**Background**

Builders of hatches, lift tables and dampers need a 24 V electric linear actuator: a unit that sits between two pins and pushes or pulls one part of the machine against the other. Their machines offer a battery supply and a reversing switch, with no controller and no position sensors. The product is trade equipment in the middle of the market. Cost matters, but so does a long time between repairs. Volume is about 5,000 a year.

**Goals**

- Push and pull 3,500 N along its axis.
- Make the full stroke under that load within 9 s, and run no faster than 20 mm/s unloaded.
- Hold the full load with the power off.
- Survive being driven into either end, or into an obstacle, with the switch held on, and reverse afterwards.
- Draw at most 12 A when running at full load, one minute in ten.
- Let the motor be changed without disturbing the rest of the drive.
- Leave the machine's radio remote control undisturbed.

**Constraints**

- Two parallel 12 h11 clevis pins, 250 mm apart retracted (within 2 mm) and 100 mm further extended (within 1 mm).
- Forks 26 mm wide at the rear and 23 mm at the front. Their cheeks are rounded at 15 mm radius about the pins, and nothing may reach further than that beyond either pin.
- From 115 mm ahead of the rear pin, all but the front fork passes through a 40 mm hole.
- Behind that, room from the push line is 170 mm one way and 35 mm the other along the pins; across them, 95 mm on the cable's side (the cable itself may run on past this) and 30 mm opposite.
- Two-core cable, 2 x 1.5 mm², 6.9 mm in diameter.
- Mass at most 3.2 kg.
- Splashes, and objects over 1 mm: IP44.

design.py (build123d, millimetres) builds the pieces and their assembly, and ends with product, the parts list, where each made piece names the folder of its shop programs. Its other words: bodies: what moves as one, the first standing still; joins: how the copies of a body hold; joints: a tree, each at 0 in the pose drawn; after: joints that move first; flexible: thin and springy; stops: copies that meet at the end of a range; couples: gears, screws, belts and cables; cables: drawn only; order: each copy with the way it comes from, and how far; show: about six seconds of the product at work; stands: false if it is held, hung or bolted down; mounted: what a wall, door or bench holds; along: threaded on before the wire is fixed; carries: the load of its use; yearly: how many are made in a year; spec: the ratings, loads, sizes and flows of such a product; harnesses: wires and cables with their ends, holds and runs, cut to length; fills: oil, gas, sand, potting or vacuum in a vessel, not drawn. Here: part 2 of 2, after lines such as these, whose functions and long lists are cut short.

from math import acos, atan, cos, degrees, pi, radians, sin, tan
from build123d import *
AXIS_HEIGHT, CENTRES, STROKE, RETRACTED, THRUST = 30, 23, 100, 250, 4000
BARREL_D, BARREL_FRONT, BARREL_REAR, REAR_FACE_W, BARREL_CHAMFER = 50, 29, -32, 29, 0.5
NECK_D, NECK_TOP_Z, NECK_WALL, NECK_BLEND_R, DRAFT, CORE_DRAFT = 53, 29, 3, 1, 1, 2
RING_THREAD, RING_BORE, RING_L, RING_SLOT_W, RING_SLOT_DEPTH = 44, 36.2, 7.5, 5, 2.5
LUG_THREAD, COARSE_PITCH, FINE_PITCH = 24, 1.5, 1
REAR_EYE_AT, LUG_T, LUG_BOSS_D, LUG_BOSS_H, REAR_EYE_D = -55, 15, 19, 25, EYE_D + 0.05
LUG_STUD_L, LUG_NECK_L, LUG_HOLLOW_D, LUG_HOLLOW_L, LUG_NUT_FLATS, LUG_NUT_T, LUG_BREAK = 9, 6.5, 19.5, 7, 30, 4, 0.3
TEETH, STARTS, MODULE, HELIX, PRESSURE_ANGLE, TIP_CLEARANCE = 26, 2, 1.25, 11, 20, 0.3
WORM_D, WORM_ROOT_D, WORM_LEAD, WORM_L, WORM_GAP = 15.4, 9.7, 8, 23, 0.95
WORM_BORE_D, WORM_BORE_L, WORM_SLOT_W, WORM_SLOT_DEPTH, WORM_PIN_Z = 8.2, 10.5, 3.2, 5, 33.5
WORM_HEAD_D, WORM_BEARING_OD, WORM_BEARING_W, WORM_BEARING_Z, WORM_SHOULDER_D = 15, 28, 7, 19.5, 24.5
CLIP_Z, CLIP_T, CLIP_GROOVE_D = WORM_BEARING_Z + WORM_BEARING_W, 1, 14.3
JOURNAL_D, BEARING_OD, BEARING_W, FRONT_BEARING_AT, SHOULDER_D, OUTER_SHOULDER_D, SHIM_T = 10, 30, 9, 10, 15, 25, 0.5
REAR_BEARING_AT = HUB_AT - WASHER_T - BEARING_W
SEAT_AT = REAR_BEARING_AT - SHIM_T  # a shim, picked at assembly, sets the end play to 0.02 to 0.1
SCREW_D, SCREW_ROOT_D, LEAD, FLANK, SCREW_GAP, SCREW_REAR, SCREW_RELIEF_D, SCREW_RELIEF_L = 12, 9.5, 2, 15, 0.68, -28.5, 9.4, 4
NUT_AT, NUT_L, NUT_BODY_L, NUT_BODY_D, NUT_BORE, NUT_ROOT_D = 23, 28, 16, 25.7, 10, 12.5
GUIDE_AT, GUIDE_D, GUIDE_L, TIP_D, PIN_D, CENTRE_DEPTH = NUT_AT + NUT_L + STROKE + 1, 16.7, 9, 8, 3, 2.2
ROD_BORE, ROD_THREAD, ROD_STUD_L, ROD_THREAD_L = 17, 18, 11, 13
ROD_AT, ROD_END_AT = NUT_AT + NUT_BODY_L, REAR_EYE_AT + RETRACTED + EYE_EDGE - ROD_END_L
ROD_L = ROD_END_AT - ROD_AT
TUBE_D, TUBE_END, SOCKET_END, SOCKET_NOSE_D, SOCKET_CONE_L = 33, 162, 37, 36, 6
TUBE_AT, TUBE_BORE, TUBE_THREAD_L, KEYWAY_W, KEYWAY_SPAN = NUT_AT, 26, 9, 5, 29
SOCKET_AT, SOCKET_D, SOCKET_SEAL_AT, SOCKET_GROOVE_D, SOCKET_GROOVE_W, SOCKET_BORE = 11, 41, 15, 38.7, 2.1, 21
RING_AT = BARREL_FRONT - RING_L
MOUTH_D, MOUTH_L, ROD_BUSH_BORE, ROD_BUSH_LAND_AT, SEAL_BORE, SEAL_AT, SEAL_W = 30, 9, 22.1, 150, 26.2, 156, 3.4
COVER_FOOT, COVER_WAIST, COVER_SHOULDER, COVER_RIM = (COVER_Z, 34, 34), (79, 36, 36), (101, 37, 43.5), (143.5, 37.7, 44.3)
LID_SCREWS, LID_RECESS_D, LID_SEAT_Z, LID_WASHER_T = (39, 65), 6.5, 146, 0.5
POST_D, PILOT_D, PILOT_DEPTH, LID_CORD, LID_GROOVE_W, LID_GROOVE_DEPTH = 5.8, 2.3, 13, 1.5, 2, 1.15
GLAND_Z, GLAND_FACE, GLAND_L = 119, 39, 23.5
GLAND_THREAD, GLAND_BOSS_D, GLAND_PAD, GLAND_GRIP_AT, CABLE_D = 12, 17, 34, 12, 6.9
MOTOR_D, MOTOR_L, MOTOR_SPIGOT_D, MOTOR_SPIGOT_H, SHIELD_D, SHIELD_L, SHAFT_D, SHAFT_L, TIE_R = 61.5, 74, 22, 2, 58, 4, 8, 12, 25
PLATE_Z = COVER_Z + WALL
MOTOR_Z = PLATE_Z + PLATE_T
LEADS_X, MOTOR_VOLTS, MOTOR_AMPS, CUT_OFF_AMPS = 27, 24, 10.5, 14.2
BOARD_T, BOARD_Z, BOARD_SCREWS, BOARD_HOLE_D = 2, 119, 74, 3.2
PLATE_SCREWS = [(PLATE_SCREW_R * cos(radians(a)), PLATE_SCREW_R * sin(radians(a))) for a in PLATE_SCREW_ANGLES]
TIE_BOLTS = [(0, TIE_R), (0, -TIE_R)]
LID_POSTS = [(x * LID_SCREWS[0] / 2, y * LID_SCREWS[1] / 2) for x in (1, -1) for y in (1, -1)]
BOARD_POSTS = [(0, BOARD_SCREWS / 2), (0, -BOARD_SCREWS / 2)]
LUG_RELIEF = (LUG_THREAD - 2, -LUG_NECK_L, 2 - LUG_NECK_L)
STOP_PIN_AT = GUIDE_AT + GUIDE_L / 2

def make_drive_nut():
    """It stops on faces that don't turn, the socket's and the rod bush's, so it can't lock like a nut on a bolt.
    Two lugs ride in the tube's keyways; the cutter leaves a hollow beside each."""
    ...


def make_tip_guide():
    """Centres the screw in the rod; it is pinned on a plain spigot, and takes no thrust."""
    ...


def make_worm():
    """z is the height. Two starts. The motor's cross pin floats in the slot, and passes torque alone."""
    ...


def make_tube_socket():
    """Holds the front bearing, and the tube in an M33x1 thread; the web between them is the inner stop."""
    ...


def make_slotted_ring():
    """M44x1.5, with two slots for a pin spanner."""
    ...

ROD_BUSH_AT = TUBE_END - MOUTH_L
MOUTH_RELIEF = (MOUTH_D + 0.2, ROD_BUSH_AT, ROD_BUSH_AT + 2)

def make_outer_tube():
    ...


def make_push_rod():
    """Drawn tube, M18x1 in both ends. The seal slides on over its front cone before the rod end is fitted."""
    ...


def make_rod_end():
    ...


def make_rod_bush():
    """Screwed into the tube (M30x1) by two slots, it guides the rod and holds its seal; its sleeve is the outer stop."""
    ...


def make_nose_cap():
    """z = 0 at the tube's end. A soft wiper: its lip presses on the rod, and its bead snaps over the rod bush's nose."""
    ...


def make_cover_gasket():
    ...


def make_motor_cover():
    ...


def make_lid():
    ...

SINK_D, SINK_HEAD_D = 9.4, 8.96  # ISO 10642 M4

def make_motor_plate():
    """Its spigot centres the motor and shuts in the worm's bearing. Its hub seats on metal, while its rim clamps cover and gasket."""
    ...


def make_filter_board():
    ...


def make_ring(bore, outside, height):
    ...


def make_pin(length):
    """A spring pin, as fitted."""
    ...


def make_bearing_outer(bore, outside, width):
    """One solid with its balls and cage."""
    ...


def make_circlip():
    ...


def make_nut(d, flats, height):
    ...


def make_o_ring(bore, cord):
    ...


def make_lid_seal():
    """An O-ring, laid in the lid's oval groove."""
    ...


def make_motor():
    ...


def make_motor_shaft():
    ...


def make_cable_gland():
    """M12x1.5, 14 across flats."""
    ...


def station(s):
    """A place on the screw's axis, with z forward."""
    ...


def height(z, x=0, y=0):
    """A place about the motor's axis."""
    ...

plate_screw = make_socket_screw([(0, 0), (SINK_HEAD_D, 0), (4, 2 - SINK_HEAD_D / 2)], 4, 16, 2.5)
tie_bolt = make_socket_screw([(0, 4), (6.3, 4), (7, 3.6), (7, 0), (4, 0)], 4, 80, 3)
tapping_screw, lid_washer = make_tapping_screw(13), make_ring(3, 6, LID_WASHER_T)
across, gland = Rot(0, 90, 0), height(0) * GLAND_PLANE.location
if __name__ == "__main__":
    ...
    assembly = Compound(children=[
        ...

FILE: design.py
        station(REAR_BEARING_AT) * Rot(180, 0, 0) * make_nut(JOURNAL_D, 16, 5),  # Lock nut-1
        station(SEAT_AT) * make_ring(22, BEARING_OD - 0.1, SHIM_T),  # Bearing shim-1
        station(NUT_AT) * make_drive_nut(),  # Drive nut-1
        station(GUIDE_AT) * make_tip_guide(),  # Tip guide-1
        station(STOP_PIN_AT) * across * Pos(0, 0, -8) * make_pin(16),  # Stop pin-1
        station(ROD_AT) * make_push_rod(),  # Push rod-1
        station(ROD_END_AT) * make_rod_end(),  # Rod end-1
        station(0) * make_tube_socket(),  # Tube socket-1
        station(SOCKET_SEAL_AT) * make_o_ring(38.5, 1.5),  # Socket seal-1
        station(RING_AT) * make_slotted_ring(),  # Slotted ring-1
        station(0) * make_outer_tube(),  # Outer tube-1
        station(0) * make_rod_bush(),  # Rod bush-1
        station(SEAL_AT + SEAL_W / 2) * make_o_ring(21.5, 2.5),  # Rod seal-1
        station(TUBE_END) * make_nose_cap(),  # Nose cap-1
        height(NECK_TOP_Z) * make_cover_gasket(),  # Cover gasket-1
        height(0) * make_motor_cover(),  # Motor cover-1
        height(PLATE_Z) * make_motor_plate(),  # Motor plate-1
        *[height(MOTOR_Z - (SINK_D - SINK_HEAD_D) / 2, x, y) * plate_screw for x, y in PLATE_SCREWS],  # Plate screw
        height(MOTOR_Z) * make_motor(),  # Motor-1
        height(MOTOR_Z) * make_motor_shaft(),  # Motor shaft-1
        height(0) * make_worm(),  # Worm-1
        height(WORM_BEARING_Z) * make_ring(WORM_HEAD_D, 19.2, WORM_BEARING_W),  # Worm bearing inner-1
        height(WORM_BEARING_Z) * make_bearing_outer(19.3, WORM_BEARING_OD, WORM_BEARING_W),  # Worm bearing outer-1
        height(CLIP_Z) * make_circlip(),  # Worm circlip-1
        height(WORM_PIN_Z) * across * Pos(0, 0, -7) * make_pin(14),  # Worm pin-1
        *[height(MOTOR_Z + MOTOR_L, x, y) * tie_bolt for x, y in TIE_BOLTS],  # Tie bolt
        gland * make_cable_gland(),  # Cable gland-1
        gland * Pos(0, 0, GLAND_PAD - GLAND_FACE - 2.8) * make_nut(GLAND_THREAD, 15, 2.8),  # Gland nut-1
        height(BOARD_Z) * make_filter_board(),  # Filter board-1
        *[height(BOARD_Z + BOARD_T, x, y) * tapping_screw for x, y in BOARD_POSTS],  # Board screw
        height(COVER_RIM[0] + LID_GROOVE_DEPTH / 2) * make_lid_seal(),  # Lid seal-1
        height(0) * make_lid(),  # Lid-1
        *[height(LID_SEAT_Z, x, y) * lid_washer for x, y in LID_POSTS],  # Lid washer
        *[height(LID_SEAT_Z + LID_WASHER_T, x, y) * tapping_screw for x, y in LID_POSTS],  # Lid screw
    ])


def made(folder, material, finish, *threads):
    return {"folder": folder, "material": material, "finish": finish, **({"threads": list(threads)} if threads else {})}


def thread(male, d, pitch, start, end):
    """Between two points, or two z on the piece's axis."""
    start, end = [p if isinstance(p, tuple) else (0, 0, p) for p in (start, end)]
    return {"male": male, "d": d, "pitch": pitch, "from": start, "to": end}


def inside(x, z):
    """A point in the cover, about the motor's axis."""
    return (x - CENTRES, 0, AXIS_HEIGHT + z)


def put(copies, way, travel, **more):
    return {"put": copies.split(", "), "from": way, "travel": travel, **more}


UP, DOWN, FRONT, REAR, LEFT, RIGHT = (0, 0, 1), (0, 0, -1), (0, -1, 0), (0, 1, 0), (-1, 0, 0), (1, 0, 0)
ON_SCREW, ON_MOTOR = (0, 0, AXIS_HEIGHT), (-CENTRES, 0, AXIS_HEIGHT)
MOTOR_TURNS = STROKE / LEAD * TEETH / STARTS
# 16 mm/s free and 13 at 4000 N. The board cuts off at 0.5 N m, before the clutch slips; the clutch takes the armature's run-on.
MOTOR = "DC motor 24 V 10.5 A, 61.5 x 74, 6300 rpm free, 0.36 N m at 5100 rpm, 10% duty, 0.5 N m at 14.2 A for 10 s, thermal cut-out, cross-drilled shaft"
BEARING = "angular contact ball bearing 7200 B, 10x30x9"
STEEL, BRONZE = "free-cutting steel 11SMnPb30", "bronze CuSn12"

product = {
    "name": "Right-angle electric rod actuator",
    "yearly": 5000,
    "pieces": {
        "Housing": made("housing", "aluminium A380", "aluminium", thread(False, RING_THREAD, COARSE_PITCH, (0, -BARREL_FRONT, 0), (0, -RING_AT, 0)),
                        thread(False, LUG_THREAD, COARSE_PITCH, (0, -BARREL_REAR, 0), (0, -SEAT_AT, 0))),
        "Rear lug": made("rear_lug", "stainless steel 304", "stainless steel", thread(True, LUG_THREAD, COARSE_PITCH, LUG_STUD_L, LUG_RELIEF[2])),
        "Lead screw": made("lead_screw", "steel C45", "steel"),
        "Clutch hub": made("clutch_hub", "steel C45", "steel"),
        "Worm wheel": made("worm_wheel", BRONZE, "bronze"),
        "Pressure plate": made("pressure_plate", "steel C45", "steel"),
        "Drive nut": made("drive_nut", BRONZE, "bronze", thread(True, ROD_THREAD, FINE_PITCH, NUT_L, NUT_BODY_L + 2)),
        "Tip guide": made("tip_guide", BRONZE, "bronze"),
        "Push rod": made("push_rod", "stainless steel 304", "stainless steel", thread(False, ROD_THREAD, FINE_PITCH, 0, ROD_THREAD_L), thread(False, ROD_THREAD, FINE_PITCH, ROD_L, ROD_L - ROD_THREAD_L)),
        "Rod end": made("rod_end", "stainless steel 303", "stainless steel", thread(True, ROD_THREAD, FINE_PITCH, -ROD_STUD_L, -2)),
        "Tube socket": made("tube_socket", STEEL, "chrome", thread(False, TUBE_D, FINE_PITCH, TUBE_AT + TUBE_THREAD_L, TUBE_AT)),
        "Slotted ring": made("slotted_ring", STEEL, "zinc steel", thread(True, RING_THREAD, COARSE_PITCH, 0, RING_L)),
        "Outer tube": made("outer_tube", "mild steel S235", "chrome", thread(True, TUBE_D, FINE_PITCH, TUBE_AT, TUBE_AT + TUBE_THREAD_L),
                           thread(False, MOUTH_D, FINE_PITCH, TUBE_END, MOUTH_RELIEF[2])),
        "Rod bush": made("rod_bush", BRONZE, "bronze", thread(True, MOUTH_D, FINE_PITCH, ROD_BUSH_AT, TUBE_END)),
        "Nose cap": made("nose_cap", "TPU", "black plastic"),
        "Cover gasket": made("cover_gasket", "rubber NBR", "black rubber"),
        "Motor cover": made("motor_cover", "PC-ABS V0", "#2a2a2b plastic"),
        "Lid": made("lid", "PC-ABS V0", "#2a2a2b plastic"),
        "Motor plate": made("motor_plate", "aluminium 6061-T6", "aluminium"),
        "Worm": made("worm", "alloy steel 42CrMo4", "steel"),
        "Filter board": made("filter_board", "FR4", "green plastic"),
        "Motor": {"bought": MOTOR, "material": "steel", "finish": "zinc steel", "grams": 900},
        "Motor shaft": {"bought": MOTOR, "material": "steel", "finish": "steel", "grams": 35},
        "Bearing inner": {"bought": BEARING, "material": "steel", "finish": "steel", "grams": 9},
        "Bearing outer": {"bought": BEARING, "material": "steel", "finish": "steel", "grams": 21},
        "Worm bush": {"bought": "oil-filled sintered bronze bush 8x12x10", "material": "sintered bronze", "finish": "bronze", "grams": 4},
        "Key": {"bought": "parallel key DIN 6885 A 3x3x16", "material": "steel", "finish": "steel", "grams": 1},
        "Worm bearing inner": {"bought": "BEARING 6902"},  # shielded
        "Worm bearing outer": {"bought": "BEARING 6902"},
        "Worm circlip": {"bought": "circlip DIN 471 15x1", "material": "spring steel", "finish": "blackened steel", "grams": 0.7, "flexible": True},
        "Disc spring": {"bought": "disc spring DIN 2093 C 31.5x16.3x0.8, 1.85 free", "material": "spring steel", "finish": "blackened steel", "grams": 3.6},
        "Clutch lining": {"bought": "friction ring 31x17x1 for wet running, friction 0.12", "material": "phenolic laminate", "finish": "brown plastic", "grams": 1},
        "Bearing shim": {"bought": "shim ring DIN 988 22x30x0.5", "material": "steel", "finish": "steel", "grams": 1.3},
        "Clutch washer": {"bought": "ISO7089 M10"},
        "Lock nut": {"bought": "ISO4035 M10x1"},
        "Lug nut": {"bought": "thin lock nut M24x1.5, 30 across flats x 4", "material": "steel", "finish": "zinc steel", "grams": 10, "threads": [thread(False, LUG_THREAD, COARSE_PITCH, 0, LUG_NUT_T)]},
        "Stop pin": {"bought": "spring pin ISO 8752 3x16", "material": "spring steel", "finish": "blackened steel", "grams": 0.5},
        "Worm pin": {"bought": "spring pin ISO 8752 3x14", "material": "spring steel", "finish": "blackened steel", "grams": 0.5},
        "Socket seal": {"bought": "ORING 38.5x1.5"},
        "Rod seal": {"bought": "ORING 21.5x2.5"},
        "Lid seal": {"bought": "O-ring NBR 78x1.5", "material": "rubber NBR", "finish": "black rubber", "grams": 0.5},
        "Plate screw": {"bought": "ISO10642 M4x16"},
        "Tie bolt": {"bought": "ISO4762 M4x80"},
        "Board screw": {"bought": "TAPPING 2.9x13"},
        "Lid washer": {"bought": "nylon sealing washer 3x6x0.5", "material": "PA6", "finish": "black plastic", "grams": 0.01},
        "Lid screw": {"bought": "TAPPING 2.9x13", "finish": "blackened steel"},
        "Cable gland": {"bought": "cable gland M12x1.5 IP68 with O-ring, for cables of 3 to 7, nickel-plated brass", "material": "brass", "finish": "nickel", "grams": 14, "threads": [thread(True, GLAND_THREAD, COARSE_PITCH, 0, -8)]},
        "Gland nut": {"bought": "gland lock nut M12x1.5, nickel-plated brass", "material": "brass", "finish": "nickel", "grams": 2, "threads": [thread(False, GLAND_THREAD, COARSE_PITCH, 0, 2.8)]},
    },
    "bodies": {
        "frame": ["Housing-1"],
        "rotor": ["Motor shaft-1", "Worm-1", "Worm pin-1", "Worm bearing inner-1", "Worm circlip-1"],
        "spindle": ["Lead screw-1", "Bearing inner-1", "Bearing inner-2", "Key-1", "Clutch hub-1", "Worm wheel-1", "Clutch lining-1", "Clutch lining-2", "Pressure plate-1",
                    "Disc spring-1", "Disc spring-2", "Disc spring-3", "Clutch washer-1", "Lock nut-1", "Tip guide-1", "Stop pin-1"],
        "rod": ["Drive nut-1", "Push rod-1", "Rod end-1"],
    },
    "joins": [["Worm bush-1", "Housing-1", "press"], ["Worm pin-1", "Motor shaft-1", "press"], ["Worm bearing inner-1", "Worm-1", "press"], ["Stop pin-1", "Lead screw-1", "press"],
              ["Nose cap-1", "Rod bush-1", "snap"], *[[f"Clutch lining-{k}", "Worm wheel-1", "glue"] for k in (1, 2)],
              # anaerobic compound locks and seals these threads
              ["Rear lug-1", "Housing-1", "glue"], ["Slotted ring-1", "Housing-1", "glue"], ["Outer tube-1", "Tube socket-1", "glue"], ["Rod bush-1", "Outer tube-1", "glue"],
              ["Lock nut-1", "Lead screw-1", "glue"], ["Push rod-1", "Drive nut-1", "glue"], ["Rod end-1", "Push rod-1", "glue"],
              *[[f"Plate screw-{k}", "Housing-1", "glue"] for k in (1, 2, 3)], *[[f"Tie bolt-{k}", "Motor plate-1", "glue"] for k in (1, 2)]],
    "joints": [
        {"name": "motor", "type": "hinge", "on": "frame", "moves": "rotor", "at": ON_MOTOR, "axis": (0, 0, -1), "range": [0, 360 * MOTOR_TURNS]},
        {"name": "screw", "type": "hinge", "on": "frame", "moves": "spindle", "at": ON_SCREW, "axis": REAR},
        {"name": "stroke", "type": "slide", "on": "frame", "moves": "rod", "at": ON_SCREW, "axis": FRONT, "range": [0, STROKE]},
    ],
    "couples": [{"follows": "screw", "drive": "motor", "ratio": STARTS / TEETH, "between": ["Worm wheel-1", "Worm-1"], "starts": STARTS},
                {"follows": "stroke", "drive": "screw", "ratio": LEAD / 360, "between": ["Drive nut-1", "Lead screw-1"]}],
    "stops": [{"joint": "stroke", "at": 0, "between": ["Drive nut-1", "Tube socket-1"]}, {"joint": "stroke", "at": STROKE, "between": ["Drive nut-1", "Rod bush-1"]}],
    # greased for life as the spindle goes in: gear, clutch and bearings in the housing; screw, nut, keyways and rod bush in the tube
    "fills": [{"in": "Housing-1", "of": "synthetic EP grease NLGI 1", "litres": 0.012}, {"in": "Outer tube-1", "of": "synthetic EP grease NLGI 1", "litres": 0.006}],
    "harnesses": [
        {"name": "Motor leads", "after": "Board screw-2",
         "ends": {"motor": {"on": "Motor-1", "by": "lead", "at": inside(LEADS_X, MOTOR_Z + MOTOR_L), "out": UP, "row": FRONT, "pitch": 5},
                  "terminal": {"board": "Filter board-1", "ref": "J2", "by": "screw", "out": RIGHT}},
         "runs": [["motor", 19, "terminal"]],
         "wires": [["M1", "motor.1", "terminal.2", "AWG16 silicone red", MOTOR_AMPS], ["M2", "motor.2", "terminal.1", "AWG16 silicone black", MOTOR_AMPS]]},
        # the machine builder's cable, from a reversing switch; it is drawn only as far as the gland's mouth
        {"name": "Supply", "after": "Board screw-2",
         "ends": {"terminal": {"board": "Filter board-1", "ref": "J1", "by": "screw", "out": LEFT},
                  "strip": {"by": "strip", "at": inside(-GLAND_PAD, GLAND_Z), "along": LEFT},
                  "machine": {"by": "open", "at": inside(-GLAND_FACE - GLAND_L, GLAND_Z), "out": RIGHT}},
         "holds": {"gland": {"by": "Cable gland-1", "at": inside(-GLAND_FACE - GLAND_GRIP_AT, GLAND_Z), "along": LEFT}},
         "runs": [["terminal", 20, "strip", GLAND_FACE - GLAND_PAD + GLAND_GRIP_AT, "gland", GLAND_L - GLAND_GRIP_AT, "machine"]],
         "wires": [["A", "terminal.1", "strip.1", "1.5 mm2 brown", MOTOR_AMPS], ["B", "terminal.2", "strip.2", "1.5 mm2 blue", MOTOR_AMPS]],
         "cables": [{"kind": "2x1.5 cable", "d": CABLE_D, "from": "strip", "to": "machine", "cores": [["A", "1", "1", "brown", MOTOR_AMPS], ["B", "2", "2", "blue", MOTOR_AMPS]]}]},
    ],
    "order": [
        {"group": "lug", "steps": [{"put": ["Rear lug-1"]}, put("Lug nut-1", FRONT, 20)]},
        {"put": ["Housing-1"]}, put("Worm bush-1", UP, 60), put("@lug", REAR, 20), put("Bearing shim-1", FRONT, 55),
        {"group": "wheel", "steps": [{"put": ["Worm wheel-1"]}, put("Clutch lining-1", FRONT, 5), put("Clutch lining-2", REAR, 5)]},
        {"group": "spindle", "steps": [
            {"put": ["Lead screw-1"]}, put("Bearing inner-1, Bearing outer-1", REAR, 60), put("Key-1", RIGHT, 25), put("Clutch hub-1", REAR, 50), put("@wheel", REAR, 45),
            put("Pressure plate-1", REAR, 30), *[put(f"Disc spring-{k}", REAR, 30) for k in (1, 2, 3)], put("Clutch washer-1", REAR, 30),
            put("Bearing inner-2, Bearing outer-2", REAR, 30), put("Lock nut-1", REAR, 20), put("Tube socket-1", FRONT, 155), put("Socket seal-1", FRONT, 155),
            put("Drive nut-1", FRONT, 140, lead=LEAD, at=ON_SCREW), put("Tip guide-1", FRONT, 15), put("Stop pin-1", RIGHT, 25), put("Push rod-1", FRONT, 130)]},
        # the spindle turns with the tube as that is screwed in; the ring is tightened last, with the eyes turned parallel
        put("@spindle", FRONT, 70), put("Slotted ring-1", FRONT, 160), put("Outer tube-1", FRONT, 160),
        {"group": "bush", "steps": [{"put": ["Rod bush-1"]}, put("Rod seal-1", FRONT, 15)]}, put("@bush", FRONT, 40), put("Nose cap-1", FRONT, 15), put("Rod end-1", FRONT, 20),
        {"group": "worm", "steps": [{"put": ["Worm-1"]}, put("Worm bearing inner-1, Worm bearing outer-1", UP, 20), put("Worm circlip-1", UP, 15)]},
        put("@worm", UP, 56, lead=WORM_LEAD, at=ON_MOTOR),
        put("Cover gasket-1", UP, 15), put("Motor cover-1", UP, 15), put("Motor plate-1", UP, 125), put("Plate screw-1, Plate screw-2, Plate screw-3", UP, 125),
        {"group": "motor", "steps": [{"put": ["Motor-1", "Motor shaft-1"]}, put("Worm pin-1", RIGHT, 45)]},
        put("@motor", UP, 125), put("Tie bolt-1, Tie bolt-2", UP, 120), put("Gland nut-1", UP, 40), put("Cable gland-1", LEFT, 15),
        put("Filter board-1", UP, 35), put("Board screw-1, Board screw-2", UP, 40),
        {"group": "lid", "steps": [{"put": ["Lid-1"]}, put("Lid seal-1", DOWN, 15)]}, put("@lid", UP, 30),
        put("Lid washer-1, Lid washer-2, Lid washer-3, Lid washer-4", UP, 10), put("Lid screw-1, Lid screw-2, Lid screw-3, Lid screw-4", UP, 25),
    ],
    "show": [{"move": {"motor": 360 * MOTOR_TURNS}, "seconds": 3, "steady": True}, {"move": {"motor": 0}, "seconds": 3, "steady": True}],
    "stands": False,
    "mounted": ["Rear lug-1"],
    "carries": [{"on": ["Rod end-1"], "newtons": THRUST, "way": REAR}],
    "spec": {"size": [276, 110.5, 180], "grams": 2750, "volts": MOTOR_VOLTS, "watts": MOTOR_VOLTS * MOTOR_AMPS, "ip": 44,  # watts while it runs, 10% of the time
             "mates": [["Rod end-1", "pin 12"], ["Rear lug-1", "pin 12"]],  # ISO 2341 clevis pins, 12 h11
             "loads": [{"on": "Rod end-1", "newtons": THRUST, "way": way, "at": (0, -REAR_EYE_AT - RETRACTED, AXIS_HEIGHT)} for way in (REAR, FRONT)],
             "work": [{"drive": "motor", "by": "motor", "out": "stroke", "travel": STROKE, "newtons": THRUST, "rated": 500}]},
}
